**Kick-off: small pink toy robot figure**

Our consumer brand wants a posable desk robot for children of six and up, made for us under contract at 50,000 a year. A touch on its brow makes it babble while two eyes glow. It falls asleep by itself, and only a deliberate press wakes it, not its box or a table top.

- It stands 120 mm high and is no more than 85 mm wide with its arms down for packing.
- Aim for about 125 g with cells, and never more than 160 g. The body and feet should feel heavy and cool in the hand, and the figure must stand by itself.
- The head turns all the way round and leans at least 10° every way. The elbows bend at least 70°, and the legs swing at least 70° forward so that it can sit on a shelf edge. Every pose must hold without drooping.
- It is an indoor toy, handled daily. It must meet the toy-safety standards, including a 90 N pull on anything a child can grip.
- It runs at 4.5 V nominal on the LR44 cells that we pack with our other toys (11.6 mm across, 5.4 mm high). They may be reached only with a tool, and opening the toy must leave no loose small part.
- After six months asleep in its box, it should still talk for three hours in all.

The maker is a general toy factory with its own toolroom. It machines, cuts, forms, moulds and casts metals and plastics, sews, works wood, decorates, and assembles electronics. The usual trade suppliers provide rubber, springs, wire, fasteners and components.

**Design reasoning**

**What the brief really loads**

The joints carry little in use. A 34 g head leaning 15°, its centre 22 mm above the neck, needs 0.33 N × 22 × sin 15° = 2 N·mm. A leg held out level, with a 26 g boot 28 mm from the hip, needs about 7 N·mm. The hard case is the 90 N pull, which every joint and stem must survive. The other hard case is balance, because a light push tips so small a figure.

**Weight in the boots, electronics in the head**

The torso and boots could be ABS or zinc. In zinc I estimate the head at 34 g, torso 45, arms 9, legs 3 and boots 52, which is 143 g with its centre about 46 mm above the desk. In ABS with a 1.4 mm wall the torso and boots would weigh about 12 and 13 g, and the centre would rise to about 64 mm. Zinc also feels cool, so the torso and boots are pink-painted zinc, hot-chamber die cast. Walls are 0.85 mm at the waist and 1 mm under the chest and belt.

Cells in the torso would sit lower still, but their wires would cross a neck that turns without a stop. All electrics therefore go in the head, and no wire crosses a joint. The price is a heavier head.

The height adds up as 17 mm to the ankle, 20 to the hip, 36.5 to the neck ball, 22.3 to the head's centre and 24 to the crown: 119.8 mm.

**Joints that hold a pose**

A plain ball gripped by a rigid socket depends on a few hundredths of interference, and moulding and casting scatter would leave some joints loose and others stiff. Instead each ball has 0.1 mm of play all round, and a 4.5 × 1.5 mm nitrile O-ring opposite the stem presses it into the socket's rim. The ring is squeezed 15 to 20% once the play is taken up, so it absorbs the scatter. I estimate slip at 30 to 40 N·mm for the 8 mm balls and 20 for the 7 mm elbows, well above the loads.

The ball pieces are acetal, which slides well and is tough. A 2.2 mm cross hole cores each ball between the circles that rub.

- **Neck.** A post with a square flange is trapped between the torso halves, so it cannot turn or pull out. Two tongues on the rear head shell key into the face's ribs and tie the split socket together against a pull.
- **Hips.** A slot 5.5 mm wide, open to the front, lets the leg swing 80° forward. It leaves 1.25 mm of rim on each side of the 8 mm ball.
- **Ankles.** A ball here would also let the figure sag sideways. I use a hinge: an 18 mm disc, 5.8 mm thick, in a 6.4 mm slot of the boot, with an O-ring squeezed 20% against its web. Toe-out comes from the hip.
- **Wrists.** A headed peg turns in the cuff's end wall, and a rubber pad presses on its head.

**An arm that hangs inside the box**

The shoulder swings only 25° about its sideways axis. A straight arm 20.2 mm long, with the forearm hanging from it, would make the figure 87 mm wide, or 83 mm with the shoulders hard on their stops. Bending the arm 60° brings the elbow ball to 13.2 mm outside the shoulder ball, and the width to 2 × (15.2 + 13.2 + 8.1) = 73 mm.

The bend costs strength. A 90 N pull in line with both balls passes about 3.5 mm from the rod's middle. In a 4.8 mm rod that gives 90 × 3.5 / 10.9 = 29 MPa of bending plus 5 of tension, and the tight curve raises the inside to about 54 MPa. Acetal yields above 60. A pull straight out sideways cannot line up, because the shoulder stops at 25°; it passes about 7 mm off and takes the inside of the curve past yield. The whole section yields only at 60 × 4.8³ / 6 = 1100 N·mm, and this pull brings 90 × 7 = 630, so the arm may stay a little bent but should hold. A pull forward and across the chest passes about 15 mm off instead, and its 90 × 15 = 1350 would fold the arm. Both are to be tested with the steel core asked for below.

**A touch that must not push**

With 1.4 N of weight and the heel about 12 mm behind the ankle, 1.4 × 12 / 114 = 0.15 N on the brow tips the figure backward. A switch there would topple it. Copper foil inside the 1.4 mm forehead senses the finger instead. An 80 mm² fingertip adds about 1.4 pF, which the voice chip times. That holds only over the foil, which as drawn lies under the crown and starts about 9 mm above the visor; it must reach further down the brow.

Waking needs a deliberate press, so a 3.5 N tact switch sits behind a button on the back of the head. The cap stands 0.2 mm proud and has 0.3 mm to go before it meets the switch. The head is round there, so a table top sinks the cap about 0.4 mm before it rests on the shell. That touches the plunger, but is short of the 0.55 mm at which the switch bottoms.

**Sound and light from tiny cells**

Three LR44s give 4.5 V, but worn ones have about 7 Ω each. An 8 Ω speaker would ask for 4.5 / 8 = 0.56 A, while 21 Ω of cells can give only 0.21 A even when shorted. The 20 mm speaker is therefore 100 Ω and peaks near 40 mA. A 220 µF capacitor bridges the peaks, and a MOSFET guards against reversed cells.

Two blue 3 mm LEDs stand on the main board behind a dark lens. A black mask hides the board. The lens lies on a ledge in the face, and the bezel cemented above shuts it in.

The cells lie in a bay between two stamped spring contacts. The door hooks in by a tongue and closes with one screw. The screw's thread is wound once through the door's tapped hole; after that it spins free on its waist and stays captive. It closes into a brass insert.

**Tools for 50,000 a year**

At this volume moulds and dies suit every shaped piece. Head shells, ears, cuffs, bezel, door and button are moulded ABS, and the lens is polycarbonate. Arms, legs, hands and neck post are moulded acetal. Most pieces part on one plane and have draft, so that few slides are needed. Bosses are cored to avoid sink.

Bought parts are the O-rings, cells, speaker, switch, LEDs, other board components, connector, wire, foil tape, insert and screws. Thread-forming screws save tapping: M2 × 6 in zinc, 1.7 mm in ABS and 1.4 mm in acetal.

**Closing it up, and opening it again**

1. Screw the hands together and lay each with its pad and O-ring in a rear cuff half. Close the boots round the legs.
2. Lay O-rings, neck post, legs and arms in the torso rear, then screw on the front.
3. Close each cuff round its elbow ball with one screw.
4. Fit the lens, bezel, foil, mask and main board to the face. Fit the contacts, speaker, button and ears to the rear shell.
5. Join six wires in one keyed plug, with slack for a finger, and close the head round the neck ball with four screws.
6. Put in the cells and the door.

The foil's wire stays within the face. Service is by screws, except for the glued bezel, ears, speaker and foil.

**Check against the brief**

The model below still lacks the door's strap, the steel cores, stronger fingers and a foil that reaches down the brow. All hold up its release, and so does the question of mass until the buyer has answered it.

- Height 120 mm: met, 119.8 mm.
- Width 85 mm: met, about 73 mm.
- Mass: the 125 g aim is missed on paper. The sum above gives 143 g, and some 80 mm of 2.5 mm steel wire in the stems adds about 3. That is only 14 g under the 160 g ceiling, and on estimates, so the ceiling isn't shown to be kept: the masses must be worked out from the finished model, and a sample weighed. The 21 g could only come out of the zinc that feels heavy and cool: will the buyer take 146 g?
- Stands by itself: met upright, with the weight over a sole about 37 mm long. Leaning poses are to be tested.
- Movement: met. The head turns freely and leans 15°; elbows bend 80° and, with the arms lifted out of the way, legs swing 80° forward. Sitting balance is to be tested.
- Holding poses: to be tested, also after the wear of daily handling and once the rings have taken a set. I estimate slip at 45 N·mm for the ankle, which is the least certain figure.
- 90 N pull: missed as drawn, by the fingers and the stems of arms, legs and neck; the whole figure is to be tested once they are stronger, and also with arms, legs and head pulled sideways. I estimate 134 N at the neck and 143 N at the elbow, but only 101 N at an elbow with the loosest sizes. The ears hang on two pins each: 45 N on a 2 mm pin, 0.75 mm from its root, would give 43 MPa, about the yield of ABS, before the cement helps; the pins are 2.5 mm, which halves it. A 3 mm post under such a pin, standing free for about 12 mm, would snap at 45 × 12.75 / 3.6 = 160 MPa. The posts are therefore 3.5 mm, and a 2.6 mm web ties each to the screw well beside it. About 37 N of the pull acts across the web, 4 mm from the well; if only the web's top 5 mm carries it, that gives 37 × 4 / 5.6 = 26 MPa. A pull on a finger in line with the elbow passes about 2 mm beside the section where it leaves the palm. At 2.5 mm thick, 90 × 2 / 1.5 = 120 MPa would bend it for good, so the fingers are 3.5 mm thick from the palm past the knuckle: 90 × 2 / 4.2 = 43 MPa, plus 9 of tension. Pulled sideways at the tip, 10.8 mm from the palm, they still fold: 90 × 10.8 = 970 N·mm against 60 × 3.5³ / 6 = 430. They must be made thicker or cored too. A leg pulled sideways at the ankle, 14 mm below the edge of its slot, sees 90 × 14 = 1260 N·mm, and its 3.8 mm stem folds at 60 × 3.8³ / 6 = 550; the neck's 4 mm stem, 27 mm below the middle of the head, is no better. Legs, upper arms and neck post need a core of hard steel wire, in place of the cross holes in their balls. How the wire's ends hold is to be worked out: the leg's collar gives them only 3 mm above the recess over the disc, and the disc's web, at 2.4 mm, is thinner than the wire.
- Cells: 4.5 V and access only with a tool are met. The demand that opening leaves no loose small part is missed: the screw stays captive, but the door, about 29 mm long, comes off whole. A strap that bears 90 N must tie it to the rear shell; its room beside the cells is to be worked out.
- Three hours' talk: six months at 10 µA takes 44 of 120 mAh, and 76 / 20 mA = 3.8 h. To be tested, since button cells give less at such currents.
- Touch, voice and sleep: touch is missed on the lower brow until the foil reaches it. All three are to be tested, and also that a table top or the box never wakes it.
- Other toy-safety requirements: not shown yet. Drop, torque, loudness, harmful substances in paint and plastics, and electrical safety all need passing tests before release.

Some trade-offs remain. The head must be held to press the button, because about 0.34 N there tips the figure forward. With worn cells the supply falls to about 3.3 V and the eyes dim. About 10 N sideways at the fingertips, with the joints on their stops, brings the upper arm to yield as drawn, without its steel core. This last is no trade-off but part of the missed 90 N pull: the core must be sized to bear nine times as much.

design.py (build123d, millimetres) builds the pieces and their assembly, and ends with product, the parts list, where each made piece names the folder of its shop programs. Its other words: bodies: what moves as one, the first standing still; joins: how the copies of a body hold; joints: a tree, each at 0 in the pose drawn; stops: copies that meet at the end of a range; followers: pushed along until they touch; cables: drawn only; order: each copy with the way it comes from, and how far; show: about six seconds of the product at work; yearly: how many are made in a year; spec: the ratings, loads, sizes and flows of such a product; drives: what moves each axis; tools: tool points with their payload. Part 1 of 3:

FILE: design.py
"""Bubble, a poseable toy robot with a die-cast body, glowing eyes and a voice."""
from functools import cache
from math import atan2, comb, cos, degrees, radians, sin, sqrt, tan

from build123d import *

# Head, torso, arms and cuffs are drawn face up: X to the robot's left, Y up, Z forward, parted at Z = 0.
# Legs and boots are drawn lying on their side: X back, Y up, Z across, parted at Z = 0.

# ---- skeleton
ANKLE_HEIGHT, LEG_LENGTH = 17, 20
HIP_X = 11.6
SHOULDER_X, SHOULDER_Y = 15.2, 20.2  # from the hip line
NECK_Y = 36.5  # neck ball over the hip line
NECK_DROP = 22.3  # neck ball under the line of the ears
ARM_RUN, ARM_BEND, ARM_LENGTH = 6.2, 60, 14  # shoulder ball to the bend, its angle, on to the elbow ball
CUFF_LENGTH = 11  # elbow ball to wrist

# ---- pose, by side (1 is the robot's left), in degrees
HEAD_POSE = (0, -8, 7)  # nod, turn, roll
SHOULDER_POSE = {1: (-38, 7, -2), -1: (-56, -19, 3)}  # swing, back, out
ELBOW_POSE = {1: (-8, 40), -1: (34, 36)}  # twist, bend
WRIST_POSE = {1: 5, -1: -39}
HIP_POSE = {1: (10, 0), -1: (2, -5)}  # toe to the left, leg back

# ---- common to the mouldings and castings
DRAFT, DEEP_DRAFT, FINE_DRAFT = 1.5, 1.2, 0.7
PLAY = 0.1  # round balls, spigots and inset panels
BALL, ELBOW_BALL = 8, 7
STEM_FROM = 1.8  # a stem begins so far from its ball's centre
BALL_CORE, BALL_CORE_R = 2.2, 0.4  # one cross hole with rounded mouths cores each ball; it lies between the two circles that rub
# An O-ring opposite its stem presses each ball into the rim of its socket, so that it rubs on two circles, whichever way it turns
ORING = (4.5, 1.5)  # bore, cord; nitrile, 70 Shore A
RING_SQUEEZE = {BALL: 0.4, ELBOW_BALL: 0.3}  # before the play is taken up; after it 15 to 20%, and a ball slips at about 30 to 40 N mm, an elbow at 20
RING_D, RING_WALL, RING_RIB = ORING[0] + 2 * ORING[1], 1.2, 1  # its cup: bore, depth, floor
RING_STUBS = [(1.5, 1), (4.4, 1.3)]  # in ABS, ribs are the cup's wall: X and thickness
PAD, PAD_POCKET = (3, 1.5), 3.5  # rubber pad at the wrist: diameter, thickness; its pocket leaves it room to bulge
# thread-forming screws: diameter, length, pilot, clearance, recess for the head
SHELL_SCREW = (2, 6, 1.9, 2.2, 4.2)  # DIN 7500 M2 into zinc: the cast pilot narrows to 1.79 at its tip
SMALL_SCREW = (1.7, 6, 1.35, 1.9, 3.6)  # into ABS
CUFF_SCREW = (1.7, 8, *SMALL_SCREW[2:])
HAND_SCREW = (1.4, 5, 1.1, 1.6, 3)  # into acetal
BOSS_D, WELL_D, WELL_FLOOR = 4, 6.2, 2
SPIGOT_D, SPIGOT = 3.5, 0.6  # on the screw bosses of head, torso and toes: it locates the other half

# ---- head
HEAD_HALF, HEAD_WALL = 24.8, 1.4
# reach from the centre, and how full the outline is toward the ear (2 is an ellipse)
HEAD_FRONT, HEAD_TOP, HEAD_BOTTOM = (23.5, 2.6), (24, 2.15), (26.8, 2.55)
HEAD_BACK = (23, 2.3)
HEAD_FULLNESS = (2.2, 2, 2.2, 3)  # side outline: brow, crown, nape, chin
CHIN_X = 7.7
CHIN_PAD = [(19.5, 1.4, -21.6, -20.4), (18.9, 2.7, -23, -19.7), (17.7, 3.5, -24.3, -19.2), (16, 3.9, -25.1, -18.7), (13.8, 4, -25.4, -18.6),
            (11.5, 4.1, -25.45, -18.5), (9, 4.1, -25.5, -18.4), (6.5, 3.7, -25.4, -18.3), (4, 3, -25, -18.2)]  # Z, half width, Y from, to
NECK_DISH_D, NECK_DISH_Y = 17.6, -24.8  # lets the head lean over the collar
NECK_TILT = 15  # each way from upright
RIB, NECK_FLOOR = 1.1, 1.3  # ribs, and the floor that seats the neck ball
# Against a pull on the head, two tongues key the rear's half of the neck socket into the face's, and two webs hang it on the cell bay
NECK_TONGUE_T, NECK_TONGUE_H, NECK_TONGUE_L, NECK_TONGUE_LEAD, NECK_WEB_X = 1.1, 2.6, 3.2, 0.4, 3.7
# X, Y, where the front's boss meets the rear's well, and the end of its pilot, which cores the boss down to the wall
HEAD_SCREWS = [(11, 17.8, 0, 9.6), (-11, 17.8, 0, 9.6), (12.2, -16.8, 9, 16.6), (-12.2, -16.8, 9, 16.6)]
HEAD_WELL_D, WELL_DRAFT = 5.7, 0.9
CROWN_NOTCH_LEAN, CROWN_NOTCH_Z = 28, -6  # the upper screw wells open toward the crown
BEZEL = (17, 15, 15.8, -2.5, -4, 3)  # half width, top at corner and middle, bottom at corner and middle, corner radius
WINDOW = (14.9, 13.3, 14.1, -0.2, -1.4, 1.6)
LENS = (16, 14.5, 15.4, -1.6, -3.2, 2.5)
BEZEL_PROUD, LENS_SUNK = 0.1, 0.8
# The visor's frame is a stepped rebate: the lens lies on its ledge, and the bezel, cemented on the step above, shuts it in. Depths under the skin
BEZEL_SEAT, LENS_SEAT, FRAME_BACK = 1.1, 2.2, 3.2
FRAME_W, FRAME_FOOT = 1.1, 9.6  # round the bezel; Z at which its corners end
FRAME_ARCH, FRAME_ARCH_R = 14.7, 24  # Z and radius of its blunt back under the brow
LEDGE_END = (12, 10.5)  # X, Y: the ledge leaves out the upper corners, where it would be a knife edge
EYE_X, EYE_Y = 6.5, 6.2
FOIL_W, FOIL_FROM, FOIL_TO, FOIL_T = 16, 1.5, 12, 0.15  # touch electrode under the brow

# ---- ears: outlines as (Z, Y)
EAR_X, EAR_APEX, EAR_INNER_X = 19.5, -20, 12  # the seat is a cone through the outline at EAR_X
EAR_FRONT = [(0, 17.9), (9.3, 15.4), (15.6, 8.8), (17.7, 2), (18.5, -4.4), (19.6, -10.5), (20, -16), (18.5, -19), (14.5, -20.1), (8.5, -20.6), (0, -20.9)]
EAR_BACK = [(0, -20.9), (-6.5, -18.6), (-11.5, -11), (-13.8, 0), (-11.5, 9.5), (-6.5, 15.8), (0, 17.9)]
EAR_PROUD, ARMOUR_PROUD, PANEL_SUNK = 0.25, 0.8, 0.15
ARMOUR = [(0, 15.4), (7.4, 14), (11.4, 11.9), (13.4, 9.3), (11.3, 7.2), (12.8, 0.8), (12.4, -5.2), (16.4, -9.7), (15, -13.9),
          (10.8, -16.6), (0, -18), (-5, -15.5), (-9.4, -8.5), (-10.6, 0), (-8.8, 8), (-5.2, 13.4)]
EAR_PANEL = [(13.7, 8.2), (12.2, 6.9), (13.5, 0.8), (13.2, -4.8), (16.4, -8.4), (16.4, -4), (15.8, 2.8)]
EAR_DIMPLES = [(7.6, 12.4), (9, 11), (10.1, 9.5)]
EAR_RIVETS = [(13.3, 6.4), (13.8, 5), (14.3, 3.6), (14.6, 2.1)]
HUB = [(22.5, 0), (22.5, 8.8), (25.2, 8.3), (26.7, 7), (27.2, 6.2), (27.5, 4.4), (27.2, 4), (27.7, 3.4), (27.9, 0)]  # X, radius
HUB_CORE = [(20.5, 0), (20.5, 6.7), (24.4, 6.3), (26, 4.6), (26, 0)]
HUB_NOTCH = [(24.9, 7.6), (26.2, 6.7), (27.4, 6.4)]  # X, radius: the floor of a notch in the front of the hub
HUB_NOTCH_SPAN, HUB_PAD_SPAN, HUB_PAD_PROUD = (-18, 50), (-6, 38), 0.5  # degrees from the front; a pad stands in the notch
EAR_PINS, EAR_PIN_D, EAR_POST_D = [(14.8, 12.8), (16.2, -11)], 2.5, 3.5  # an ear's eyes are cemented on these pins of the rear shell
EYE_T, EYE_RIM = 1.5, 1.2

# ---- inside the head
CELL_D, CELL_H, CELLS = 11.6, 5.4, 3  # IEC LR44 at its largest; it may be 0.4 lower
BAY_Y, BAY_L, BAY_W, BAY_FLOOR, BAY_WALL = -7.5, 17, 12, -5.1, 1.2
CELL_Z = BAY_FLOOR - CELL_D / 2
DOOR_L, DOOR_W, DOOR_R, DOOR_SEAT, DOOR_WALL, DOOR_GAP = 22.2, 14, 2.5, -15.3, 1.2, 0.15
DOOR_SCREW_X, DOOR_TAB_D, DOOR_UNDER_HEAD, DOOR_SWING = -13.6, 6.4, 1.5, 0.6
TONGUE_W, TONGUE_L, TONGUE_T = 4.4, 1.3, 1.1
NAIL_NOTCH = (5, 0.8, 3.5)  # beside the middle cell: length, width, depth
DOOR_THREAD, DOOR_THREAD_L, DOOR_WAIST = 2, 3, 1.5  # M2: the screw is wound once through the door's tapped hole, and is then captive on its waist
DOOR_IDLE, DOOR_IDLE_D = DOOR_THREAD_L + 0.4, 2.6  # bore between door and insert, in which the loosened thread spins free
INSERT_D, INSERT_L, INSERT_BOSS_D = 3, 4, 6  # M2 heat-set insert; the screw draws it against a shoulder
INSERT_TOP = DOOR_SEAT + DOOR_IDLE + INSERT_L
CONTACT_T, CONTACT_W, CONTACT_H, CONTACT_R = 0.15, 13.2, 10.1, 0.5
CONTACT_GROOVE = 0.3  # in both sides of the bay: it guides the plate's edges up to their top
TAIL_W, TAIL_L, TAIL_HOLE, TAIL_HOLE_X, TAIL_SLOT = 2.6, 4, 1.5, -2.7, 1  # the slot passes the tail with its lead on, so that the iron stays off the bay
BARB = [(-1.1, TAIL_W / 2), (-0.4, TAIL_W / 2 + 0.2), (-0.4, TAIL_W / 2)]  # on each edge of the tail; it bites into the bay's floor
LEAF_W, LEAF_L, LEAF_ROOT, LEAF_GAP, LEAF_RELIEF, LEAF_ANGLE, LEAF_R = 4.4, 6.5, 8.5, 0.6, 0.3, 3, 1
LEAF_FREE = 6.5  # degrees further without cells: 2 N on the largest, and still in touch with the smallest
SPEAKER_Y, SPEAKER_Z = 10.3, -8.3
SOUND_HOLE, SOUND_PITCH = 1.8, 3.3
SOUND_HOLES = [(ring * SOUND_PITCH * cos(radians(a)), SPEAKER_Y + ring * SOUND_PITCH * sin(radians(a)))
               for ring, first, step in ((0, 0, 360), (1, 0, 60), (2, 15, 30)) for a in range(first, 360, step)]
BUTTON_AT, BUTTON_D, BUTTON_FLANGE, BUTTON_FLANGE_T, BUTTON_SEAT = (15, 2), 5, 6.6, 1, -15.4
BUTTON_PROUD = 0.2
BUTTON_FLAT = 2.9  # on the flange: a rib of the shell keeps it from turning
BUTTON_SKIRT, BUTTON_GAP, SWITCH_TRAVEL = 3, 0.3, 0.25  # the gap outlasts the tolerances; the switch ends the stroke when it bottoms
BOARD_T, BOARD_HOLE, POST_D = 1, 1.9, 3.4
BUTTON_BOARD, BUTTON_BOARD_R, BUTTON_BOARD_SCREWS = (7.8, 17), 2.5, [(0, 6.1), (0, -6.1)]
MAIN_BOARD, MAIN_BOARD_R, MAIN_BOARD_Z = (28, 20), 3, 13.8
MAIN_POSTS, MAIN_POST_D = [(9, -7.4), (-9, -7.4)], 3.5
MAIN_PILOT_END = 20.7  # cores the posts down to the wall
SOCKET_Y = -6.4  # the harness's socket on the main board
MASK_T, MASK_W, MASK_BOTTOM, MASK_TOP, MASK_R = 0.5, 30, -12, 13, 6
LED_PITCH, LED_LEAD, WIRE_D, WIRE_HOLE = 2.54, 0.5, 0.8, 0.7

# ---- the loudspeaker, the tact switch and the harness's connector (JST SH, 6 ways), as sold
SOCKET, SOCKET_MOUTH, PLUG_HEIGHT, PLUG_PITCH = (8, 2.9, 4.25), (6.6, 1.7, 3), 6.3, 1  # width, thickness, height; height when mated
PLUG_KEY, PLUG_GRIP = (0.6, 0.3), 0.03  # a rib at each end of one side; the plug is so much tight, and holds by friction
SPEAKER_D = 20  # outside diameter
SPEAKER_H = 4  # depth over all
SPEAKER_RIM = 1.6  # width of the gasket on the rim
SPEAKER_RIM_H = 0.5  # gasket thickness
SPEAKER_TRAY = 2  # basket depth, rim to floor
SPEAKER_FLOOR = 14.6  # diameter of the basket's floor
SPEAKER_CUP = 10  # magnet cup diameter
SPEAKER_VENT = 1.6  # vents in the floor
TACT_SWITCH_W = 6  # body, both ways
TACT_SWITCH_H = 7  # height of the button's top over the board
TACT_SWITCH_HB = 3.5  # height of the body over the board
TACT_SWITCH_BUTTON = 3.5  # button diameter
TACT_SWITCH_PX = 6.5  # terminals apart along x, middle of hole or pad
TACT_SWITCH_PY = 4.5  # terminals apart along y
TACT_SWITCH_LEG = 0.7  # terminal width
TACT_SWITCH_PIN = 3.5  # terminal length below the board's top
TACT_SWITCH_SPAN = 7  # width over the terminals
BUTTON_BOARD_Z = BUTTON_SEAT + BUTTON_FLANGE_T + BUTTON_GAP + TACT_SWITCH_H

# ---- torso: height over the hip line, half width, depth of chest, depth of back
TORSO = [(-4, 6, 2.8, 2.6), (-3.4, 8.2, 5.2, 4.9), (-2, 10.2, 7.6, 7.2), (0.3, 11.8, 9.3, 8.7), (2.8, 13, 10.3, 9.5), (5.4, 14.1, 11.2, 10.2),
         (8.2, 15.1, 11.8, 10.7), (11, 15.6, 12.2, 11), (14, 15.8, 12.3, 11.1), (17, 15.9, 12.3, 11.1), (20, 15.9, 11.9, 10.8), (22.8, 15.7, 11.3, 10.3),
         (25.2, 15, 10.4, 9.6), (27.3, 13.3, 9.4, 8.7), (29.1, 10.7, 8.2, 7.7), (30.5, 7.3, 6.5, 6.3)]
TORSO_FULLNESS, ZINC_WALL, PANEL_WALL = 2.4, 0.85, 1  # the wall at the waist, and under chest and belt
CHEST_PROUD, CHEST_EDGE = 0.35, [(17, 17.6), (10, 12.2), (0, 10.1)]  # half of the edge, as (X, Y)
BELT_PROUD, BELT_EDGE = 0.5, [(17, 5.6), (9, 4), (0, 2.7)]
CHEST_PLATES = [(0.7, [(3, 17.4), (5, 24.5), (5.6, 30.2)]), (1, [(2.2, 18.4), (4.1, 24.6), (4.6, 29.9)]),
                (1.3, [(1.5, 19.4), (3.1, 24.7), (3.6, 29.3)])]  # height, half outline
STUDS = [((12.3, 23.5, 8.1), (0.6, 0.25, 0.76), 1), ((9.9, 7.5, 9.6), (0.45, -0.3, 0.84), 1.15)]  # foot, the way it faces, size
STUD = [(-1.2, 3.3), (0.3, 2.7), (0.75, 2.2), (0.8, 1.8), (1.5, 1.45), (1.7, 1.15)]  # height, radius
COLLAR = [(0, 28), (8.3, 28), (7.1, 30.4), (6.6, 31.5), (6.1, 31.95), (0, 32.05)]  # radius, Y
SHOULDER_BOSS_D, SHOULDER_FACE, SHOULDER_SWING = 11.8, 18.3, 25
POD_X, POD_Y, POD_D = 11.8, 1.1, 15
HIP_SLOT_W, HIP_SLOT_TOP, HIP_BACK = 5.5, 1.4, 25
SOCKET_D, SOCKET_TOP, SLOT_LINER_Z = 9.4, -1.4, 2.6  # the seat under each hip ball, and where its slot's walls begin
TORSO_SCREWS = [(0, 20.5), (7.5, 9.8), (-7.5, 9.8)]
NECK_STEM, NECK_FLANGE, NECK_FLANGE_T, NECK_FLANGE_Y = 4, 7, 1.6, 29.4

# ---- arms
ARM_D, ARM_BEND_R = 4.8, 4.5
ARM_COLLAR = [(0, 3.8), (3.3, 3.85), (3.5, 4.05), (3.5, 6.25), (3.3, 6.45), (0, 6.5)]
ARM_ROOT_R = 0.4  # where the rod runs into the collar
ELBOW_STEM, ELBOW_BEND = 4.6, 80
CUFF_D, CUFF_TOP, CUFF_WALL = 15.6, 5.8, 1.3
CUFF_FLANK = [(0, -4), (0.55, -0.8), (1.8, 2.2), (3.3, CUFF_TOP - 0.2)]  # how far the barrel draws in, Y
CUFF_SLANT = [(-0.8, 6.6), (-8.4, -3.2)]  # cut away on the inner side
HOOD = [(9, -2.6), (-0.6, -1.6), (-2.2, 0), (-1.2, 3.4), (0.6, 5), (9, 5)]
HOOD_PROUD, CUFF_PANEL_PROUD, CUFF_PANEL = 0.3, 0.4, (-9.8, -4.1, 5.2)  # panel: Y from, to, half width
CUFF_BOSS_D, CUFF_SCREW_Y = 2.6, -5.3
CUFF_SCREW_FLOOR, CUFF_ROOM_TOP = 4.5, 1.6
CUFF_STUBS = [RING_STUBS[1], (2.2, 1.1)]  # the inner two run up to the cap: they brace the slot's cheeks, and seat the ball against a pull on a bent elbow
CUFF_PIN, CUFF_PIN_D, CUFF_PIN_L = (4.1, 2.9), 1.4, 1.5
WRIST_D, WRIST_HEAD_D, WRIST_HEAD_T = 4, 6.4, 1.1  # headed peg
WRIST_TOP = CUFF_WALL + 0.15 + WRIST_HEAD_T  # of the peg, over the wrist
WRIST_SQUEEZE, CUFF_RIB = 0.45, 5.6  # a pad in the cuff's rib presses on the peg's head, and is squeezed 20% once the play is taken up
PALM_D, PALM_L = 12.6, 5.1
HAND_SCREW_X = 3.3
HAND_SCREW_FLOOR, HAND_PIN_D = 1.4, 1.8
HAND_SCREWS = [(HAND_SCREW_X, -PALM_L / 2), (-HAND_SCREW_X, -PALM_L / 2)]
FINGER = [(4.7, -4.2), (5.8, -9.4), (4.9, -15.9)]  # root, knuckle and tip: radius, Y
FINGER_D, FINGER_SPREAD, FINGER_TIP = 3.5, 60, 3

# ---- legs and boots: outlines as (X, Y, corner) from the ankle
LEG_D, LEG_COLLAR_D, LEG_COLLAR_Y = 3.8, 6.1, -7.9
LEG_CORE, LEG_CORE_Y = (1.8, 3), -12.4  # cores out the collar behind the boot's cheeks
DISC_D, DISC_T = 18, 5.8
DISC_BAND, DISC_BAND_PROUD = 3.2, 0.25  # round the middle of its rim
DISC_WEB, DISC_RIM = 2.4, 1.8
AXLE_D, AXLE_SHOULDER = 4.4, 6
ORING_GAP, ORING_SEAT = 1.2, 7.2  # the ankle's O-ring is squeezed 20% against the disc
BOOT_SLOT, ANKLE_SCREW_Z, TOE_SCREW = 6.4, 4.4, (-12.4, -12.5)
# each swell of the boot: outline, half width at the sole, lean of its side, centre, how much it shrinks toward the side, fullness
SHAFT = ([(12.2, -21, 0), (10.3, 3.4, 1.2), (-4.2, 3.4, 1.5), (-8.6, 5.9, 1), (-19, -8.6, 0), (-19, -21, 0)], 10, 4.2, (-3, -19), (0.5, 0.08), 3.2)
HEEL = ([(12.8, -21, 0), (11.1, 0, 0), (-9, 0, 0), (-9, -21, 0)], 10.25, 4.2, (-3, -19), (0.5, 0.08), 3.2)
VAMP = ([(-2, -21, 0), (-2, 1, 0), (-11.5, -0.2, 2), (-16, -3, 2.2), (-21.5, -5.1, 2), (-21.5, -21, 0)], 9.65, 4.2, (-5, -19), (0.22, 0.36), 3.2)
TOE = ([(-8, -21, 0), (-8, -2.5, 0), (-24.1, -4.8, 7.5), (-24.8, -21, 0)], 10.15, 3.2, (-11, -19), (0.36, 0.45), 3.6)
BOOT_ROOM = ([(11.2, -16.1, 1), (9.4, 2, 1.5), (-10.2, 2, 1), (-12.2, -1.7, 1), (-16.2, -4.3, 1.5), (-23.3, -6, 5.2), (-23.9, -16.1, 1)],
             8.85, 4.2, (-4, -15.5), (0.35, 0.34), 3.35)
SHAFT_SEAM = [(-3.6, -18), (-15.4, 0.6)]
TOE_SEAM = [(-11, -18), (-22.4, 0)]
HEEL_SEAM = [(6.6, -18), (3.4, -11.8), (14, -3.8)]
SIDE_SEAM = [(4.3, -12.4), (0.7, -6.5), (-0.4, -1)]
SEAM_W, SEAM_DEPTH, SOFT = 0.5, 0.2, 0.4  # SOFT eases the edges of raised panels
TOE_RIBS = [(0.22, 7.8, -11.7), (0.44, 6.5, -11.9), (0.66, 5.2, -7), (0.88, 4.3, -6)]  # height, half width, lower end along the toe's slope
TOE_RIB_AT, TOE_RIB_END = (-19, -8), 2.2
LACE_PLATES = [(0.35, 7.3, -0.8, 4.6), (0.7, 6.3, 0.1, 3.8)]  # height, half width, Y from, to
CHEEK = [(9.1, 3.2), (8.2, 5.3), (6.5, 6.9), (0, 7.2)]  # radius, Z: a crowned flank up to a crease, then a flat face
CHEEK_ROOM = [(0, 2), (8, 2), (7.9, 3.4), (7.1, 4.7), (5.6, 5.7), (0, 6.1)]
WELT_H = 1.3

SIDES = (1, -1)
ADD, CUT, KEEP = Mode.ADD, Mode.SUBTRACT, Mode.INTERSECT
FAR, PAST = 40, 0.5  # past any piece, and past a parting


def slope(angle):
    return tan(radians(angle))


# ---- features that many pieces share

class Pin(BasePartObject):
    """A round along Z, d across at start; it narrows toward end by the draft, or widens if that is negative."""

    def __init__(self, d, start, end, draft=DRAFT, mode=ADD):
        length = abs(end - start)
        foot = Plane((0, 0, start), x_dir=(0.6, 0.8, 0), z_dir=(0, 0, end - start))
        tip = d / 2 - length * slope(draft)
        super().__init__(Solid.make_cone(d / 2, tip, length, foot) if draft else Solid.make_cylinder(tip, length, foot), mode=mode)


class Block(BasePartObject):
    """The same with a rectangular section, its corners rounded to r."""

    def __init__(self, w, h, start, end, draft=DRAFT, r=0, mode=ADD):
        less = abs(end - start) * slope(draft)
        with BuildPart(mode=Mode.PRIVATE) as block:
            for z, d in ((start, 0), (end, less)):
                with BuildSketch(Plane.XY.offset(z)):
                    RectangleRounded(w - 2 * d, h - 2 * d, r - d) if r else Rectangle(w - 2 * d, h - 2 * d)
            loft(ruled=True)
        super().__init__(block.part, mode=mode)


def outline(points, corner=0):
    with BuildSketch() as shape:
        with BuildLine():
            Polyline(*points, close=True)
        make_face()
        if corner:
            fillet(shape.vertices(), corner)
    return shape.sketch


def prism(shape, start, end, plane=Plane.XY):
    with BuildPart() as solid:
        with BuildSketch(plane.offset(start)):
            add(shape)
        extrude(amount=end - start, dir=plane.z_dir)
    return solid.part


def within(body, zone, soft=0, side=1, ease=fillet):
    """What lies in a zone of a body; soft eases the rim that the zone cuts, on that side of the parting and above the sole."""
    with BuildPart() as solid:
        add(zone)
        add(body, mode=KEEP)
        if soft:
            ease(solid.edges(Select.NEW).filter_by(lambda edge: side * (edge @ 0.5).Z > 0 and (edge @ 0.5).Y > -ANKLE_HEIGHT), soft)
    return solid.part


def patch(body, shape, start=-1, end=FAR, plane=Plane.XY, soft=0, ease=fillet):
    """What an outline stamps out of a body: raised panels are patches of a slightly larger skin."""
    return within(body, prism(shape, start, end, plane), soft, end - start, ease)


def turned(points, axis=Axis.Y, plane=Plane.XY):
    with BuildPart() as solid:
        with BuildSketch(plane):
            add(outline(points))
        revolve(axis=axis)
    return solid.part


def lathe(points):
    return turned(points, Axis.Z, Plane.XZ)


def ball(d, poles=(0, 1, 0), seam=(0, 0, -1)):
    return Solid.make_sphere(d / 2, Plane((0, 0, 0), x_dir=seam, z_dir=poles))


def cored_ball(d):
    """A joint's ball, with its cross hole along Z."""
    r, hole = d / 2, BALL_CORE / 2
    with BuildPart() as solid:
        with BuildSketch(Plane.XZ) as section:
            Circle(r)
            add(outline([(hole, 0), (hole + d * slope(1), d), (d, d), (d, -d), (hole + d * slope(1), -d)]), mode=KEEP)
            fillet(section.vertices().filter_by(lambda v: abs(v.Y) + abs(v.Z) > r / 2), BALL_CORE_R)
        revolve()
    return solid.part


def quarter_poles(fullness):
    """The Bezier poles of a quarter oval from (1, 0) to (0, 1). Fullness 2 is an ellipse, 6 nearly a square."""
    f = (2 ** (-1 / fullness) - 2 ** -0.5) / 0.196
    handle, corner = 0.414 + 0.45 * f, 0.776 + 0.224 * f
    return [(1, 0), (1, handle), (corner, corner), (handle, 1), (0, 1)]


def quarter(fullness, steps):
    weights = [[comb(4, i) * (k / steps) ** i * (1 - k / steps) ** (4 - i) for i in range(5)] for k in range(steps + 1)]
    return [tuple(sum(w * pole[axis] for w, pole in zip(row, quarter_poles(fullness))) for axis in (0, 1)) for row in weights]


def oval(plane, right, up, left, down, fullness):
    """A smooth section on a plane: its reach four ways, and the fullness of its four quarters."""
    halves = []
    for a, v, b, first, second in ((right, up, -left, *fullness[:2]), (-left, -down, right, *fullness[2:])):
        points = [(a * p, v * q) for p, q in quarter(first, 5)] + [(b * p, v * q) for p, q in quarter(second, 5)[-2::-1]]
        ways = [plane.y_dir * v * 0.34, plane.y_dir * -v * 0.34]
        halves.append(Edge.make_spline([plane.from_local_coords(p) for p in points], ways, parameters=list(range(11)), scale=False))
    return Wire(halves)


def screw_boss(screw, depth, spigot=SPIGOT):
    """Spigot and pilot for a screw from the other half, on the current piece."""
    if spigot:
        Pin(SPIGOT_D, 0, -spigot)
    Pin(screw[2], -spigot, depth, FINE_DRAFT, mode=CUT)


def screw_well(screw, side, floor=WELL_FLOOR, spigot=SPIGOT, draft=DRAFT):
    """Recess for a screw's head, its clearance hole and the seat for the other half's boss, cut into the current piece."""
    Pin(screw[4], side * floor, side * 30, -draft, mode=CUT)
    Pin(screw[3], -side, side * (floor + 1), 0, mode=CUT)
    if spigot:
        Pin(SPIGOT_D + 2 * PLAY, side * spigot, -side, -8, mode=CUT)


def ring_rise(ball_d):
    """From a ball's centre to the middle of its O-ring."""
    return sqrt(((ball_d + ORING[1]) / 2 - RING_SQUEEZE[ball_d]) ** 2 - (sum(ORING) / 2) ** 2)


def ring_floor(ball_d):
    return ring_rise(ball_d) + ORING[1] / 2


def ring_pocket(ball_d, side):
    """The room for an O-ring on the +Y side of a ball; each shell holds half of it."""
    r, floor = RING_D / 2, ring_floor(ball_d)
    return turned([(0, 1), (r, 1), (r, floor), (0, floor + 0.1)], plane=Plane.XY.rotated((0, side * 90, 0)))


def ring_ribs(ball_d, side, width, down_to, stubs=RING_STUBS):
    """The O-ring's cup in ABS: a floor and two pairs of ribs, of which the second runs down to that Y."""
    floor = ring_floor(ball_d)
    with BuildPart() as ribs:
        with Locations((0, floor + RIB / 2)):
            Block(width, RIB, -side, side * 25, -0.5)
        for (x, thickness), low in zip(stubs, (floor - RING_WALL, down_to)):
            with Locations(*[(s * x, (floor + 0.5 + low) / 2) for s in SIDES]):
                Block(thickness, floor + 0.5 - low, -side, side * 25, -0.5)
    return ribs.part


def half(side):
    split(bisect_by=Plane.XY, keep=Keep.TOP if side > 0 else Keep.BOTTOM)


# ---- head

@cache
def head_skin(proud=0):
    """The head's surface, lofted from ear to ear, or one that lies so much outside it."""
    sections = []
    for k in range(-8, 9):
        x = sin(radians(10.5 * abs(k))) ** 0.9
        front, top, back, bottom = ((reach + proud) * (1 - x ** n) ** (1 / n) for reach, n in (HEAD_FRONT, HEAD_TOP, HEAD_BACK, HEAD_BOTTOM))
        plane = Plane(((HEAD_HALF + proud) * (x if k > 0 else -x), 0, 0), x_dir=(0, 0, 1), z_dir=(-1, 0, 0))
        sections.append(oval(plane, front, top, back, bottom, HEAD_FULLNESS))
    return Solid.make_loft(sections)


def head_layer(outer, inner, shape, start=1, end=FAR, plane=Plane.XY):
    """A curved panel between two skins of the head."""
    with BuildPart() as layer:
        add(patch(head_skin(outer), shape, start, end, plane))
        add(head_skin(inner), mode=CUT)
    return layer.part


def visor(sizes, grow=0):
    x, top, crown, bottom, sag, corner = sizes
    x += grow
    with BuildSketch() as shape:
        with BuildLine():
            upper = ThreePointArc((-x, top + grow), (0, crown + grow), (x, top + grow))
            lower = ThreePointArc((-x, bottom - grow), (0, sag - grow), (x, bottom - grow))
            Line(upper @ 0, lower @ 0)
            Line(upper @ 1, lower @ 1)
        make_face()
        fillet(shape.vertices(), corner + grow)
    return shape.sketch


EAR_PLANE = Plane((0, 0, 0), x_dir=(0, 0, 1), z_dir=(-1, 0, 0))  # outlines as (Z, Y); the left ear lies behind it


@cache
def ear_cone(side, size=1):
    """The conical seat of an ear."""
    sections = []
    for x in (EAR_INNER_X, FAR):
        f = size * (x - EAR_APEX) / (EAR_X - EAR_APEX)
        sections.append(Wire([Edge.make_spline([Vector(side * x, f * y, f * z) for z, y in points], [Vector(0, 0, way), Vector(0, 0, -way)], scale=False)
                              for points, way in ((EAR_FRONT, 1), (EAR_BACK, -1))]))
    return Solid.make_loft(sections, ruled=True)


def neck_dish():
    """The hollow under the head, with the mouth for the neck's stem."""
    r, y, mouth = NECK_DISH_D / 2, NECK_DISH_Y, (NECK_STEM / 2 + PLAY) / cos(radians(NECK_TILT))
    return turned([(0, -NECK_DROP), (mouth, -NECK_DROP), (mouth - (y + NECK_DROP) * slope(NECK_TILT), y + 0.15), (r, y), (r + 9, y - 9), (0, y - 9)],
                  plane=Plane.XY.rotated((0, 60, 0)))


def neck_cradle(side):
    """The floor that seats the neck ball and the cup for its O-ring, cut from the room of the current head shell."""
    floor = NECK_DISH_Y + NECK_FLOOR
    with Locations((0, -NECK_DROP)):
        add(ring_ribs(BALL, side, 2 * RING_STUBS[1][0] + RING_STUBS[1][1], floor + NECK_DROP - 0.5), mode=CUT)
    with Locations((0, floor - 5)):
        Block(FAR, 10, -side, side * 25, -0.5, mode=CUT)


NECK_CUP_Y = ring_floor(BALL) - NECK_DROP
NECK_TONGUES = [(s * (RING_STUBS[1][0] + (RING_STUBS[1][1] - NECK_TONGUE_T) / 2), NECK_CUP_Y - PLAY - NECK_TONGUE_H / 2) for s in SIDES]


def neck_tongue():
    """It carries an outer rib of the rear's cup on into a notch of the face's rib, and has a lead-in."""
    with BuildPart() as tongue:
        Block(NECK_TONGUE_T, NECK_TONGUE_H, 0, NECK_TONGUE_L, 0.5)
        chamfer(tongue.edges().group_by(Axis.Z)[-1].filter_by(Axis.X), NECK_TONGUE_LEAD)
    return tongue.part


def head_shell(side, room, raised=()):
    """One half of the head: the skin less its room, with the neck's socket."""
    with BuildPart() as shell:
        add([head_skin(), *raised])
        add(room, mode=CUT)
        half(side)
        with Locations((0, -NECK_DROP)):
            add(ring_pocket(BALL, side), mode=CUT)
            add(ball(BALL + 2 * PLAY, seam=(0, 0, -side)), mode=CUT)
    return shell.part


@cache
def head_notches(grow=0):
    """What both halves give up: the ears' seats and the hollow for the collar."""
    with BuildPart() as notches:
        add([ear_cone(s, 1 + grow / EAR_X) for s in SIDES])
        add(head_skin(-HEAD_WALL - 0.3), mode=CUT)
    return [*notches.solids(), Pos(0, grow) * neck_dish()]


def notched(blank):
    with BuildPart() as shell:
        add(blank)
        for notch in head_notches():
            add(notch, mode=CUT)
    return shell.part


def visor_rebate(sizes, depth, grow=PLAY):
    """All that lies within an outline of the visor, down to that depth under the skin."""
    with BuildPart() as rebate:
        add(prism(visor(sizes, grow), 3, FAR))
        add(head_skin(-depth), mode=CUT)
    return rebate.part


def head_front_blank():
    with BuildPart() as frame:
        for rise in (0, 15):
            with BuildSketch(Plane.XY.offset(FRAME_FOOT + rise)):
                add(visor(BEZEL, FRAME_W + rise * slope(1)))
        loft(ruled=True)
        add(head_skin(-FRAME_BACK), mode=CUT)
        with Locations((0, 0, FRAME_ARCH - FRAME_ARCH_R)):
            Cylinder(FRAME_ARCH_R, FAR, rotation=(90, 0, 0), mode=CUT)
        add([ear_cone(s, 1.01) for s in SIDES], mode=CUT)
    with BuildPart() as room:
        add(head_skin(-HEAD_WALL))
        add(frame.part, mode=CUT)
        for x, y, joint, _ in HEAD_SCREWS:
            with Locations((x, y)):
                Pin(SPIGOT_D, joint - SPIGOT, 25, -FINE_DRAFT, mode=CUT)
        with Locations(*MAIN_POSTS):
            Pin(MAIN_POST_D, MAIN_BOARD_Z + MASK_T, 25, -0.5, mode=CUT)
        neck_cradle(1)
    chin = [Solid.make_loft([oval(Plane((x, (low + high) / 2, z)), w, (high - low) / 2, w, (high - low) / 2, (2.8,) * 4) for z, w, low, high in CHIN_PAD])
            for x in (CHIN_X, -CHIN_X)]
    with BuildPart() as shell:
        add(head_shell(1, room.part, chin))
        add(visor_rebate(BEZEL, BEZEL_SEAT), mode=CUT)
        add(visor_rebate(LENS, LENS_SEAT), mode=CUT)
        add(prism(visor(WINDOW, PLAY), 5, FAR), mode=CUT)
        with BuildSketch(Plane.XY.offset(5)):
            add(visor(LENS, PLAY))
            with Locations(*[(s * (LEDGE_END[0] + 5), LEDGE_END[1] + 5) for s in SIDES]):
                Rectangle(10, 10, mode=KEEP)
        extrude(amount=FAR, mode=CUT)
        for x, y, joint, end in HEAD_SCREWS:
            with Locations((x, y)):
                if not joint:
                    Pin(SPIGOT_D, 0, -SPIGOT)
                Pin(SMALL_SCREW[2], joint - SPIGOT, end, 0.5, mode=CUT)
        with Locations(*MAIN_POSTS):
            Pin(SMALL_SCREW[2], MAIN_BOARD_Z, MAIN_PILOT_END, 0.5, mode=CUT)
        with Locations(*NECK_TONGUES):
            Block(2 * NECK_TONGUE_T, NECK_TONGUE_H + 2 * PLAY, 0, NECK_TONGUE_L + 2 * PLAY, 0.5, mode=CUT)
    return shell.part


def door_solid(grow, start, end, draft=-0.6, swing=DOOR_SWING):
    """The cell door's outline with its screw tab; its recess is longer by the swing."""
    with BuildPart() as solid:
        with Locations((-swing / 2, BAY_Y)):
            Block(DOOR_L + swing + 2 * grow, DOOR_W + 2 * grow, start, end, draft, DOOR_R + grow)
        with Locations((DOOR_SCREW_X + 3 - swing / 3, BAY_Y)):
            Block(DOOR_TAB_D + 6 + 2 * grow, DOOR_TAB_D + 2 * grow, start, end, draft, DOOR_TAB_D / 2 - 0.3 + grow)
    return solid.part


def tongue_slot(grow=0):
    with BuildPart() as slot, Locations((DOOR_L / 2 + 0.9, BAY_Y)):
        Block(2.3 + 2 * grow, TONGUE_W + 0.4 + 2 * grow, DOOR_SEAT - TONGUE_T - 2 * PLAY - grow, DOOR_SEAT + BAY_WALL + 1, -1)
    return slot.part


def crown_notches(width, start):
    """Open the two upper screw wells outward, where their walls would run out to a knife edge."""
    with BuildPart() as notches:
        for s, at in zip(SIDES, HEAD_SCREWS):
            with Locations(Pos(*at[:2]) * Rot(0, 0, -s * CROWN_NOTCH_LEAN) * Pos(0, 3.5)):
                Block(width, 6, start, -30, -DEEP_DRAFT)
    return notches.solids()


EAR_POSTS = [(s * x, y) for x, y in EAR_PINS for s in SIDES]
DOOR_SCREW_AT = (DOOR_SCREW_X, BAY_Y)


def web(start, end, width, top):
    """A rib between two places of the rear shell, up to that height."""
    run = Vector(end) - Vector(start)
    return Pos((Vector(start) + Vector(end)) / 2) * Rot(0, 0, degrees(atan2(run.Y, run.X))) * Block(run.length, width, top, -25, -FINE_DRAFT, mode=Mode.PRIVATE)


def cell_bay(grow=0):
    """The room for the cells, with a groove for each contact and a notch for a nail; or that and so much wall."""
    length, width, depth = NAIL_NOTCH
    top, floor, r = (-25 if grow else DOOR_SEAT - 1), BAY_FLOOR + grow, grow / 2
    with BuildPart() as bay, Locations((0, BAY_Y)):
        Block(BAY_L + 2 * grow, BAY_W + 2 * grow, floor, top, -FINE_DRAFT, r)
        with Locations(*[(s * (BAY_L - CONTACT_GROOVE) / 2, 0) for s in SIDES]):
            Block(CONTACT_GROOVE + 2 * grow, CONTACT_W + 2 * PLAY + 2 * grow, floor, top, -FINE_DRAFT, r)
        with Locations((0, -BAY_W / 2)):
            Block(length + 2 * grow, 2 * width + 2 * grow, DOOR_SEAT + depth + grow, top, -FINE_DRAFT, r)
    return bay.part


def head_rear_blank():
    """Cell bay, speaker seat and button"""
    floor = DOOR_SEAT + BAY_WALL
    with BuildPart() as room:
        add(head_skin(-HEAD_WALL))
        for x, y, joint, _ in HEAD_SCREWS:
            with Locations((x, y)):
                Pin(HEAD_WELL_D, joint + 1, -25, -WELL_DRAFT, mode=CUT)
        add(crown_notches(HEAD_WELL_D - 0.3, 1), mode=CUT)
        with Locations(*EAR_POSTS):
            Pin(EAR_POST_D, 1, -25, -FINE_DRAFT, mode=CUT)
        for (x, y, *_), post in zip(HEAD_SCREWS, EAR_POSTS):  # against a pull on an ear, each post is tied to the screw well beside it
            add(web((x, y), post, 2.6, -0.3), mode=CUT)
        neck_cradle(-1)
        add(cell_bay(BAY_WALL), mode=CUT)
        for x in (NECK_WEB_X, -NECK_WEB_X):
            add(web((x, NECK_CUP_Y + RIB / 2), (x, BAY_Y - BAY_W / 2), RIB, BAY_FLOOR + BAY_WALL), mode=CUT)
        add(door_solid(BAY_WALL, floor, -25), mode=CUT)
        with Locations(DOOR_SCREW_AT):
            Pin(INSERT_BOSS_D, INSERT_TOP, -25, -FINE_DRAFT, mode=CUT)
        for end in ((-BAY_L / 2, BAY_Y), EAR_POSTS[-1]):
            add(web(DOOR_SCREW_AT, end, 2.6, INSERT_TOP - 0.3), mode=CUT)
        with BuildPart(mode=CUT):  # the speaker's seat
            with Locations((0, SPEAKER_Y)):
                Pin(SPEAKER_D + 0.4, SPEAKER_Z, -25, -DEEP_DRAFT)
                for (x, y, *_), width in ((HEAD_SCREWS[0], 3.5), (HEAD_SCREWS[1], 3.5), ((0, BAY_Y), 7.5)):  # webs to the wells and the bay
                    with Locations(Rot(0, 0, degrees(atan2(y - SPEAKER_Y, x))) * Pos(SPEAKER_D / 2, 0)):
                        Block(2.4, width, SPEAKER_Z, -25, -DEEP_DRAFT)
                Pin(SPEAKER_D - 2.2, SPEAKER_Z, -25, DEEP_DRAFT, mode=CUT)
        with Locations(BUTTON_AT):
            Pin(BUTTON_FLANGE + 0.8, BUTTON_SEAT, -25, -1, mode=CUT)
            add(web(*BUTTON_BOARD_SCREWS, 2.4, BUTTON_SEAT - 0.2), mode=CUT)
            with Locations(*BUTTON_BOARD_SCREWS):
                Pin(POST_D, BUTTON_BOARD_Z, -25, -FINE_DRAFT, mode=CUT)
    with BuildPart() as shell:
        add(head_shell(-1, room.part))
        for x, y, joint, _ in HEAD_SCREWS:
            if joint:  # this well reaches forward into the face, so that its boss is short
                with Locations((x, y)):
                    Pin(HEAD_WELL_D + 2 * (joint + 1) * slope(WELL_DRAFT), 0, joint, WELL_DRAFT)
            with Locations((x, y, joint)):
                screw_well(SMALL_SCREW, -1, draft=WELL_DRAFT)
        add(crown_notches(SMALL_SCREW[4] - 0.3, CROWN_NOTCH_Z), mode=CUT)
        with Locations(*EAR_POSTS):
            Pin(EAR_PIN_D, 0, EYE_T + 0.5, 1)
            Pin(EAR_PIN_D - 0.2, EYE_T + 0.5, EYE_T + 1.1, 30)
        with Locations(*NECK_TONGUES):
            add(neck_tongue())
        add(door_solid(0, DOOR_SEAT, -30), mode=CUT)
        add(cell_bay(), mode=CUT)
        with Locations(*[(s * (BAY_L - TAIL_SLOT) / 2, BAY_Y) for s in SIDES]):  # for the contacts' tails
            Block(TAIL_SLOT, TAIL_W - 0.06, BAY_FLOOR - 0.5, 0, 0, mode=CUT)
        add(tongue_slot(), mode=CUT)
        with Locations(DOOR_SCREW_AT):
            Pin(DOOR_IDLE_D, INSERT_TOP, DOOR_SEAT - 1, 0.5, mode=CUT)
            Pin(INSERT_D, INSERT_TOP - INSERT_L, INSERT_TOP + 1, 0, mode=CUT)
        with Locations(*SOUND_HOLES):
            Pin(SOUND_HOLE, SPEAKER_Z - 1, -30, -0.6, mode=CUT)
        with Locations(BUTTON_AT):
            Pin(BUTTON_D + 0.4, BUTTON_SEAT + 1, -30, -1, mode=CUT)
            Pin(BUTTON_FLANGE + 0.4, BUTTON_SEAT, BUTTON_SEAT + 4, -1, mode=CUT)
            with Locations((-BUTTON_FLAT - 0.15 - RIB / 2, 0)):
                Block(RIB, 3, BUTTON_SEAT + BUTTON_SKIRT, BUTTON_SEAT - 4.4, -FINE_DRAFT)
            with Locations(*BUTTON_BOARD_SCREWS):
                Pin(SMALL_SCREW[2], BUTTON_BOARD_Z, BUTTON_BOARD_Z - 9.5, 0.5, mode=CUT)
    return shell.part


def make_head_front():
    return notched(head_front_blank())


def make_head_rear():
    return notched(head_rear_blank())


def make_bezel():
    with BuildPart() as bezel:
        add(head_layer(BEZEL_PROUD, -BEZEL_SEAT, visor(BEZEL)))
        add(prism(visor(WINDOW), 1, FAR), mode=CUT)
    return bezel.part


def make_lens():
    with BuildPart() as lens:
        add(patch(head_skin(-BEZEL_SEAT), visor(LENS), 1))
        add(patch(head_skin(-LENS_SUNK), visor(WINDOW, -PLAY), 2))
        add(head_skin(-LENS_SEAT), mode=CUT)
    return lens.part


EYE_BORE = EAR_PIN_D + PLAY


def hub_sector(span, proud=0):
    """What lies outside the floor of the hub's notch, between two angles."""
    edge = [(x, r + proud) for x, r in HUB_NOTCH]
    with BuildPart() as sector:
        with BuildSketch(Plane.XZ.rotated((-span[1], 0, 0))):
            add(outline([*edge, (edge[-1][0], 10), (edge[0][0], 10)]))
        revolve(axis=Axis.X, revolution_arc=span[1] - span[0])
    return sector.part


@cache
def make_left_ear():
    with BuildPart() as eyes:
        for x, y in EAR_PINS:
            for reach, thin in ((x - EYE_BORE / 2 - EYE_RIM, 0.1), (HEAD_HALF, 0)):
                with BuildSketch(EAR_PLANE.offset(-reach)), Locations((EYE_T / 2, y)):
                    Rectangle(EYE_T - 2 * thin, EYE_BORE + 2 * EYE_RIM - 2 * thin)
            loft(ruled=True)
        add(head_skin(-0.7), mode=KEEP)
    with BuildPart() as panel:
        add(prism(outline(EAR_PANEL, 0.3), -FAR, -EAR_INNER_X, EAR_PLANE))
        add(head_skin(-PANEL_SUNK), mode=CUT)
    with BuildPart() as hub:
        add(turned(HUB, Axis.X, Plane.XY.rotated((-50, 0, 0))))
        add(hub_sector(HUB_NOTCH_SPAN, HUB_PAD_PROUD), mode=CUT)
        for span in zip(HUB_NOTCH_SPAN, HUB_PAD_SPAN):
            add(hub_sector(sorted(span)), mode=CUT)
    with BuildPart() as ear:
        add(head_skin(EAR_PROUD))
        add(ear_cone(1, 0.995), mode=KEEP)
        add(patch(head_skin(ARMOUR_PROUD), outline(ARMOUR, 0.8), -FAR, -EAR_INNER_X - 1, EAR_PLANE))
        add(panel.part, mode=CUT)
        add(hub.part)
        add(head_skin(-HEAD_WALL), mode=CUT)
        add(turned(HUB_CORE, Axis.X, Plane.XY.rotated((-50, 0, 0))), mode=CUT)
        add(eyes.part)
        with Locations(*EAR_PINS):
            Pin(EYE_BORE, -1, EYE_T + 1, 0, mode=CUT)
        with BuildSketch(mode=Mode.PRIVATE) as dimples, Locations(*EAR_DIMPLES):
            Circle(0.6)
        with BuildPart(mode=CUT):
            add(prism(dimples.sketch, -FAR, -EAR_INNER_X, EAR_PLANE))
            add(head_skin(ARMOUR_PROUD - 0.4), mode=CUT)
        with BuildSketch(mode=Mode.PRIVATE) as rivets, Locations(*EAR_RIVETS):
            Circle(0.4)
        add(head_layer(EAR_PROUD - 0.1, -0.7, rivets.sketch, -FAR, -EAR_INNER_X, EAR_PLANE))
    return ear.part


def make_right_ear():
    return mirror(make_left_ear(), Plane.YZ)


def make_cell_door(hole=DOOR_THREAD):
    """It hooks in by its tongue, and one screw holds it"""
    with BuildPart() as room:
        with Locations((0, BAY_Y)):
            inset = 2 * (DOOR_GAP + DOOR_WALL)
            Block(DOOR_L - inset, DOOR_W - inset, DOOR_SEAT + 1, -25, 0.6, 1.2)
            Block(DOOR_L + 2, RIB, CELL_Z - CELL_D / 2 - 2 * PLAY, -25, -1, mode=CUT)  # keeps the cells down
        add(head_skin(-HEAD_WALL), mode=KEEP)
    with BuildPart() as door:
        add(door_solid(-DOOR_GAP, DOOR_SEAT, -30, 0.6, 0))
        add(head_skin(), mode=KEEP)
        add(room.part, mode=CUT)
        with Locations((DOOR_L / 2 - 0.9 + (TONGUE_L + 0.9) / 2, BAY_Y)):
            Block(TONGUE_L + 0.9, TONGUE_W, DOOR_SEAT, DOOR_SEAT - TONGUE_T, 3)
        with Locations(DOOR_SCREW_AT):
            Pin(4.2, DOOR_SEAT - DOOR_UNDER_HEAD, -30, -1, mode=CUT)
            Pin(hole, DOOR_SEAT + 1, -30, 0, mode=CUT)
    return door.part

def make_wake_button():
    """A flanged cap over the tact switch, drawn where it lies in the head"""
    with BuildPart() as core:
        with Locations(BUTTON_AT):
            Pin(BUTTON_D - 2.2, BUTTON_SEAT + BUTTON_SKIRT, -25, 1)
        add(head_skin(-BEZEL_SEAT), mode=KEEP)
    with BuildPart() as button:
        with Locations(BUTTON_AT):
            Pin(BUTTON_D, BUTTON_SEAT, -25, 1)
        add(head_skin(BUTTON_PROUD), mode=KEEP)
        with Locations((*BUTTON_AT, BUTTON_SEAT)):
            Pin(BUTTON_FLANGE - 0.1, 0, BUTTON_SKIRT, -0.7)
            Pin(TACT_SWITCH_BUTTON + 0.3, BUTTON_FLANGE_T, BUTTON_SKIRT, -1, mode=CUT)
        add(core.part, mode=CUT)
        split(bisect_by=Plane((BUTTON_AT[0] - BUTTON_FLAT, 0, BUTTON_SEAT + BUTTON_SKIRT), z_dir=(1, 0, slope(1))))
    return button.part


# ---- torso

@cache
def torso_skin(proud=0):
    """The torso's surface, lofted from crotch to collar, or one that lies so much outside it."""
    middle, reach = (TORSO[0][0] + TORSO[-1][0]) / 2, (TORSO[-1][0] - TORSO[0][0]) / 2
    wide, deep = (1 + proud / max(row[k] for row in TORSO) for k in (1, 2))
    return Solid.make_loft([oval(Plane((0, middle + (y - middle) * (1 + proud / reach), 0), x_dir=(0, 0, 1), z_dir=(0, 1, 0)),
                                 front * deep, x * wide, back * deep, x * wide, (TORSO_FULLNESS,) * 4) for y, x, front, back in TORSO])


def both_ways(points):
    return points + [(-x, y) for x, y in points[::-1] if x]


def hip_slot(side, grow=0):
    """The slot in which a leg swings: open to the front, and closed behind by a sloping face."""
    with BuildPart() as slot:
        with Locations((0, HIP_SLOT_TOP - 10)):
            Block(HIP_SLOT_W + 2 * grow, 20 + 2 * grow, -side * 0.5, side * 14, 1, HIP_SLOT_W / 2 - 0.1 + grow)
        if side < 0:
            back = Vector(0, sin(radians(HIP_BACK)), -cos(radians(HIP_BACK)))
            split(bisect_by=Plane(back * (LEG_D / 2 + PLAY / 2 + grow), z_dir=back), keep=Keep.BOTTOM)
    return slot.part


def shoulder_mouth(side, grow=0):
    r = (ARM_D / 2 + PLAY / 2) / cos(radians(SHOULDER_SWING)) + grow
    near, far = side * SHOULDER_X, side * (SHOULDER_X + 20)
    return Pos(0, SHOULDER_Y) * turned([(near, 0), (near, r), (far, r + 20 * slope(SHOULDER_SWING)), (far, 0)], Axis.X)


def stud(foot, facing, size):
    """A stepped stud; its steps rise along Z, so that it leaves the die."""
    facing = Vector(facing).normalized()
    return Solid.make_loft([Wire.make_circle(r * size, Plane(Vector(foot) + Vector(0, 0, h / facing.Z), z_dir=facing)) for h, r in STUD], ruled=True)


SHOULDERS, HIPS = [(s * SHOULDER_X, SHOULDER_Y) for s in SIDES], [(s * HIP_X, 0) for s in SIDES]
SHOULDER_SEATS, HIP_SEATS = [Pos(*at) * Rot(0, 0, s * 90) for s, at in zip(SIDES, SHOULDERS)], [Pos(*at) for at in HIPS]  # Y runs to the O-ring


def beyond(edge_points, y):
    """All of the front view that lies between a symmetric edge and the height y."""
    with BuildSketch() as zone:
        with BuildLine():
            edge = Spline(*both_ways(edge_points))
            Polyline(edge @ 1, (-20, y), (20, y), edge @ 0)
        make_face()
    return zone.sketch


def shoulder_boss(s, side, proud=0):
    r, face = SHOULDER_BOSS_D / 2 + proud, SHOULDER_FACE + 2 * proud
    with BuildPart() as boss:
        with BuildSketch(Plane.XY.rotated((-side * 90, 0, 0))):
            with BuildLine():
                flank = ThreePointArc((s * 11, r + 1.6), (s * (face - 3), r + 0.45), (s * (face - 0.8), r))
                rim = TangentArc(flank @ 1, (s * (face - 0.1), r - 0.7), tangent=flank % 1)
                Polyline(rim @ 1, (s * (face + 0.1), 0), (s * 11, 0), flank @ 0)
            make_face()
        revolve(axis=Axis.X)
    return Pos(0, SHOULDER_Y) * boss.part


def pod(s, side, proud=0):
    return Pos(s * POD_X, POD_Y) * ball(POD_D + 2 * proud, poles=(s * 0.6, -0.6, -side * 0.5), seam=(-s * 0.5, 0, -side * 0.6))


def torso_shell(side):
    with BuildPart() as room:
        add(torso_skin(-ZINC_WALL))
        for s in SIDES:
            add([pod(s, side, -ZINC_WALL - 0.15), shoulder_boss(s, side, -ZINC_WALL - 0.3)])
        for proud, edge, y in ((CHEST_PROUD, CHEST_EDGE, FAR), (BELT_PROUD, BELT_EDGE, -10)):
            inset = [(x, at + (1.2 if y > 0 else -1.2)) for x, at in edge]
            add(patch(torso_skin(proud - PANEL_WALL), beyond(inset, y), -side * 2, side * FAR))
        with Locations(*[seat * Pos(0, ring_floor(BALL) + (RING_RIB - RING_WALL) / 2) for seat in SHOULDER_SEATS + HIP_SEATS]):  # the O-rings' cups
            Block(RING_D + 2 * ZINC_WALL, RING_RIB + RING_WALL, -side, side * 15, -1, 0.5, mode=CUT)
        with Locations(*[(s * (HIP_X + 2), SOCKET_TOP - 5) for s in SIDES]):
            Block(SOCKET_D + 4, 10, -side, side * 15, -DRAFT, 0.5, mode=CUT)
        if side > 0:
            with Locations(*HIPS):  # lines the slot
                Block(HIP_SLOT_W + 2 * ZINC_WALL, 6, SLOT_LINER_Z, 15, -DRAFT, mode=CUT)
        with Locations((0, NECK_FLANGE_Y + 1)):
            Block(NECK_FLANGE + 2.2, NECK_FLANGE_T + 4.1, -side, side * 15, -1, mode=CUT)
        with Locations(*TORSO_SCREWS):
            Pin(BOSS_D if side > 0 else WELL_D - 0.2, -side, side * 15, -DRAFT, mode=CUT)
    with BuildPart() as shell:
        add(torso_skin())
        add(patch(torso_skin(CHEST_PROUD), beyond(CHEST_EDGE, FAR), -side * 2, side * FAR, soft=SOFT + 0.1, ease=chamfer))
        add(patch(torso_skin(BELT_PROUD), beyond(BELT_EDGE, -10), -side * 2, side * FAR, soft=SOFT + 0.1, ease=chamfer))
        if side > 0:
            for height, points in CHEST_PLATES:
                add(patch(torso_skin(height), outline(both_ways(points)), 2 + height, soft=SOFT + 0.1, ease=chamfer))
            add([stud((s * x, y, z), (s * a, b, c), size) for (x, y, z), (a, b, c), size in STUDS for s in SIDES])
        add(turned(COLLAR, plane=Plane.XY.rotated((0, side * 90, 0))))
        for s in SIDES:
            add(shoulder_boss(s, side))
            add(pod(s, side))
        half(side)
        add(room.part, mode=CUT)
        with Locations(*HIPS):
            add(hip_slot(side), mode=CUT)
        add([shoulder_mouth(s) for s in SIDES], mode=CUT)
        with Locations(*SHOULDER_SEATS, *HIP_SEATS):
            add(ring_pocket(BALL, side), mode=CUT)
            add(ball(BALL + 2 * PLAY, seam=(0, 0, -side)), mode=CUT)
        with Locations((0, NECK_FLANGE_Y)):
            Block(NECK_FLANGE + 0.3, NECK_FLANGE_T + 0.3, -side * 0.5, side * (NECK_FLANGE / 2 + PLAY), DRAFT, mode=CUT)
        add(neck_bore(side), mode=CUT)
    return shell.part


def neck_bore(side, grow=0):
    r = NECK_STEM / 2 + PLAY / 2 + grow
    return turned([(0, NECK_FLANGE_Y), (r, NECK_FLANGE_Y), (r, 2 * FAR), (0, 2 * FAR)], plane=Plane.XY.rotated((0, side * 90, 0)))


def make_torso_front():
    with BuildPart() as shell:
        add(torso_shell(1))
        with Locations(*TORSO_SCREWS):
            screw_boss(SHELL_SCREW, 6.5)
    return shell.part


def make_torso_rear():
    """It holds the screws' heads."""
    with BuildPart() as shell:
        add(torso_shell(-1))
        with Locations(*TORSO_SCREWS):
            screw_well(SHELL_SCREW, -1)
    return shell.part


def make_neck_post():
    """A ball on a stem; its square flange is trapped in the torso"""
    with BuildPart() as post:
        add(cored_ball(BALL))
        add(turned([(0, -STEM_FROM), (NECK_STEM / 2, -STEM_FROM), (NECK_STEM / 2, NECK_FLANGE_Y - NECK_Y), (0, NECK_FLANGE_Y - NECK_Y)]))
        with Locations((0, NECK_FLANGE_Y - NECK_Y)):
            for side in (1, -1):
                Block(NECK_FLANGE + 0.15, NECK_FLANGE_T + 0.15, 0, side * NECK_FLANGE / 2)
    return post.part


# ---- arms

def make_upper_arm():
    slant = Pos(ARM_RUN, 0) * Rot(0, 0, -90 - ARM_BEND)  # its Y runs from the bend to the elbow
    with BuildPart() as arm:
        with BuildLine():
            FilletPolyline((STEM_FROM, 0), (ARM_RUN, 0), (slant * Pos(0, ARM_COLLAR[2][1])).position, radius=ARM_BEND_R)
        with BuildSketch(Plane.YZ.offset(STEM_FROM)):
            Circle(ARM_D / 2)
        sweep()
        with Locations(slant):
            add(turned(ARM_COLLAR))
        fillet(arm.edges(Select.NEW), ARM_ROOT_R)
        with Locations(slant):
            r, start, end = ELBOW_STEM / 2, ARM_COLLAR[3][1], ARM_LENGTH - STEM_FROM
            add(turned([(0, start), (r, start), (r, end), (0, end)]))
        fillet(arm.edges(Select.NEW), ARM_ROOT_R)
        with Locations(Rot(0, 0, 90)):
            add(cored_ball(BALL))
        with Locations(slant * Pos(0, ARM_LENGTH)):
            add(cored_ball(ELBOW_BALL))
    return arm.part


def cuff_skin(proud=0):
    r = CUFF_D / 2 + proud
    flank = [(r - less, y) for less, y in CUFF_FLANK]
    with BuildPart() as skin:
        with BuildSketch(Plane.XY.rotated((0, 90, 0))):
            with BuildLine():
                Polyline(flank[-1], (0, CUFF_TOP), (0, -CUFF_LENGTH), (r - 0.9, 0.2 - CUFF_LENGTH))
                RadiusArc((r - 0.9, 0.2 - CUFF_LENGTH), (r - 0.2, 0.9 - CUFF_LENGTH), -0.75)
                Spline((r - 0.2, 0.9 - CUFF_LENGTH), *flank)
            make_face()
        revolve(axis=Axis.Y)
    return skin.part
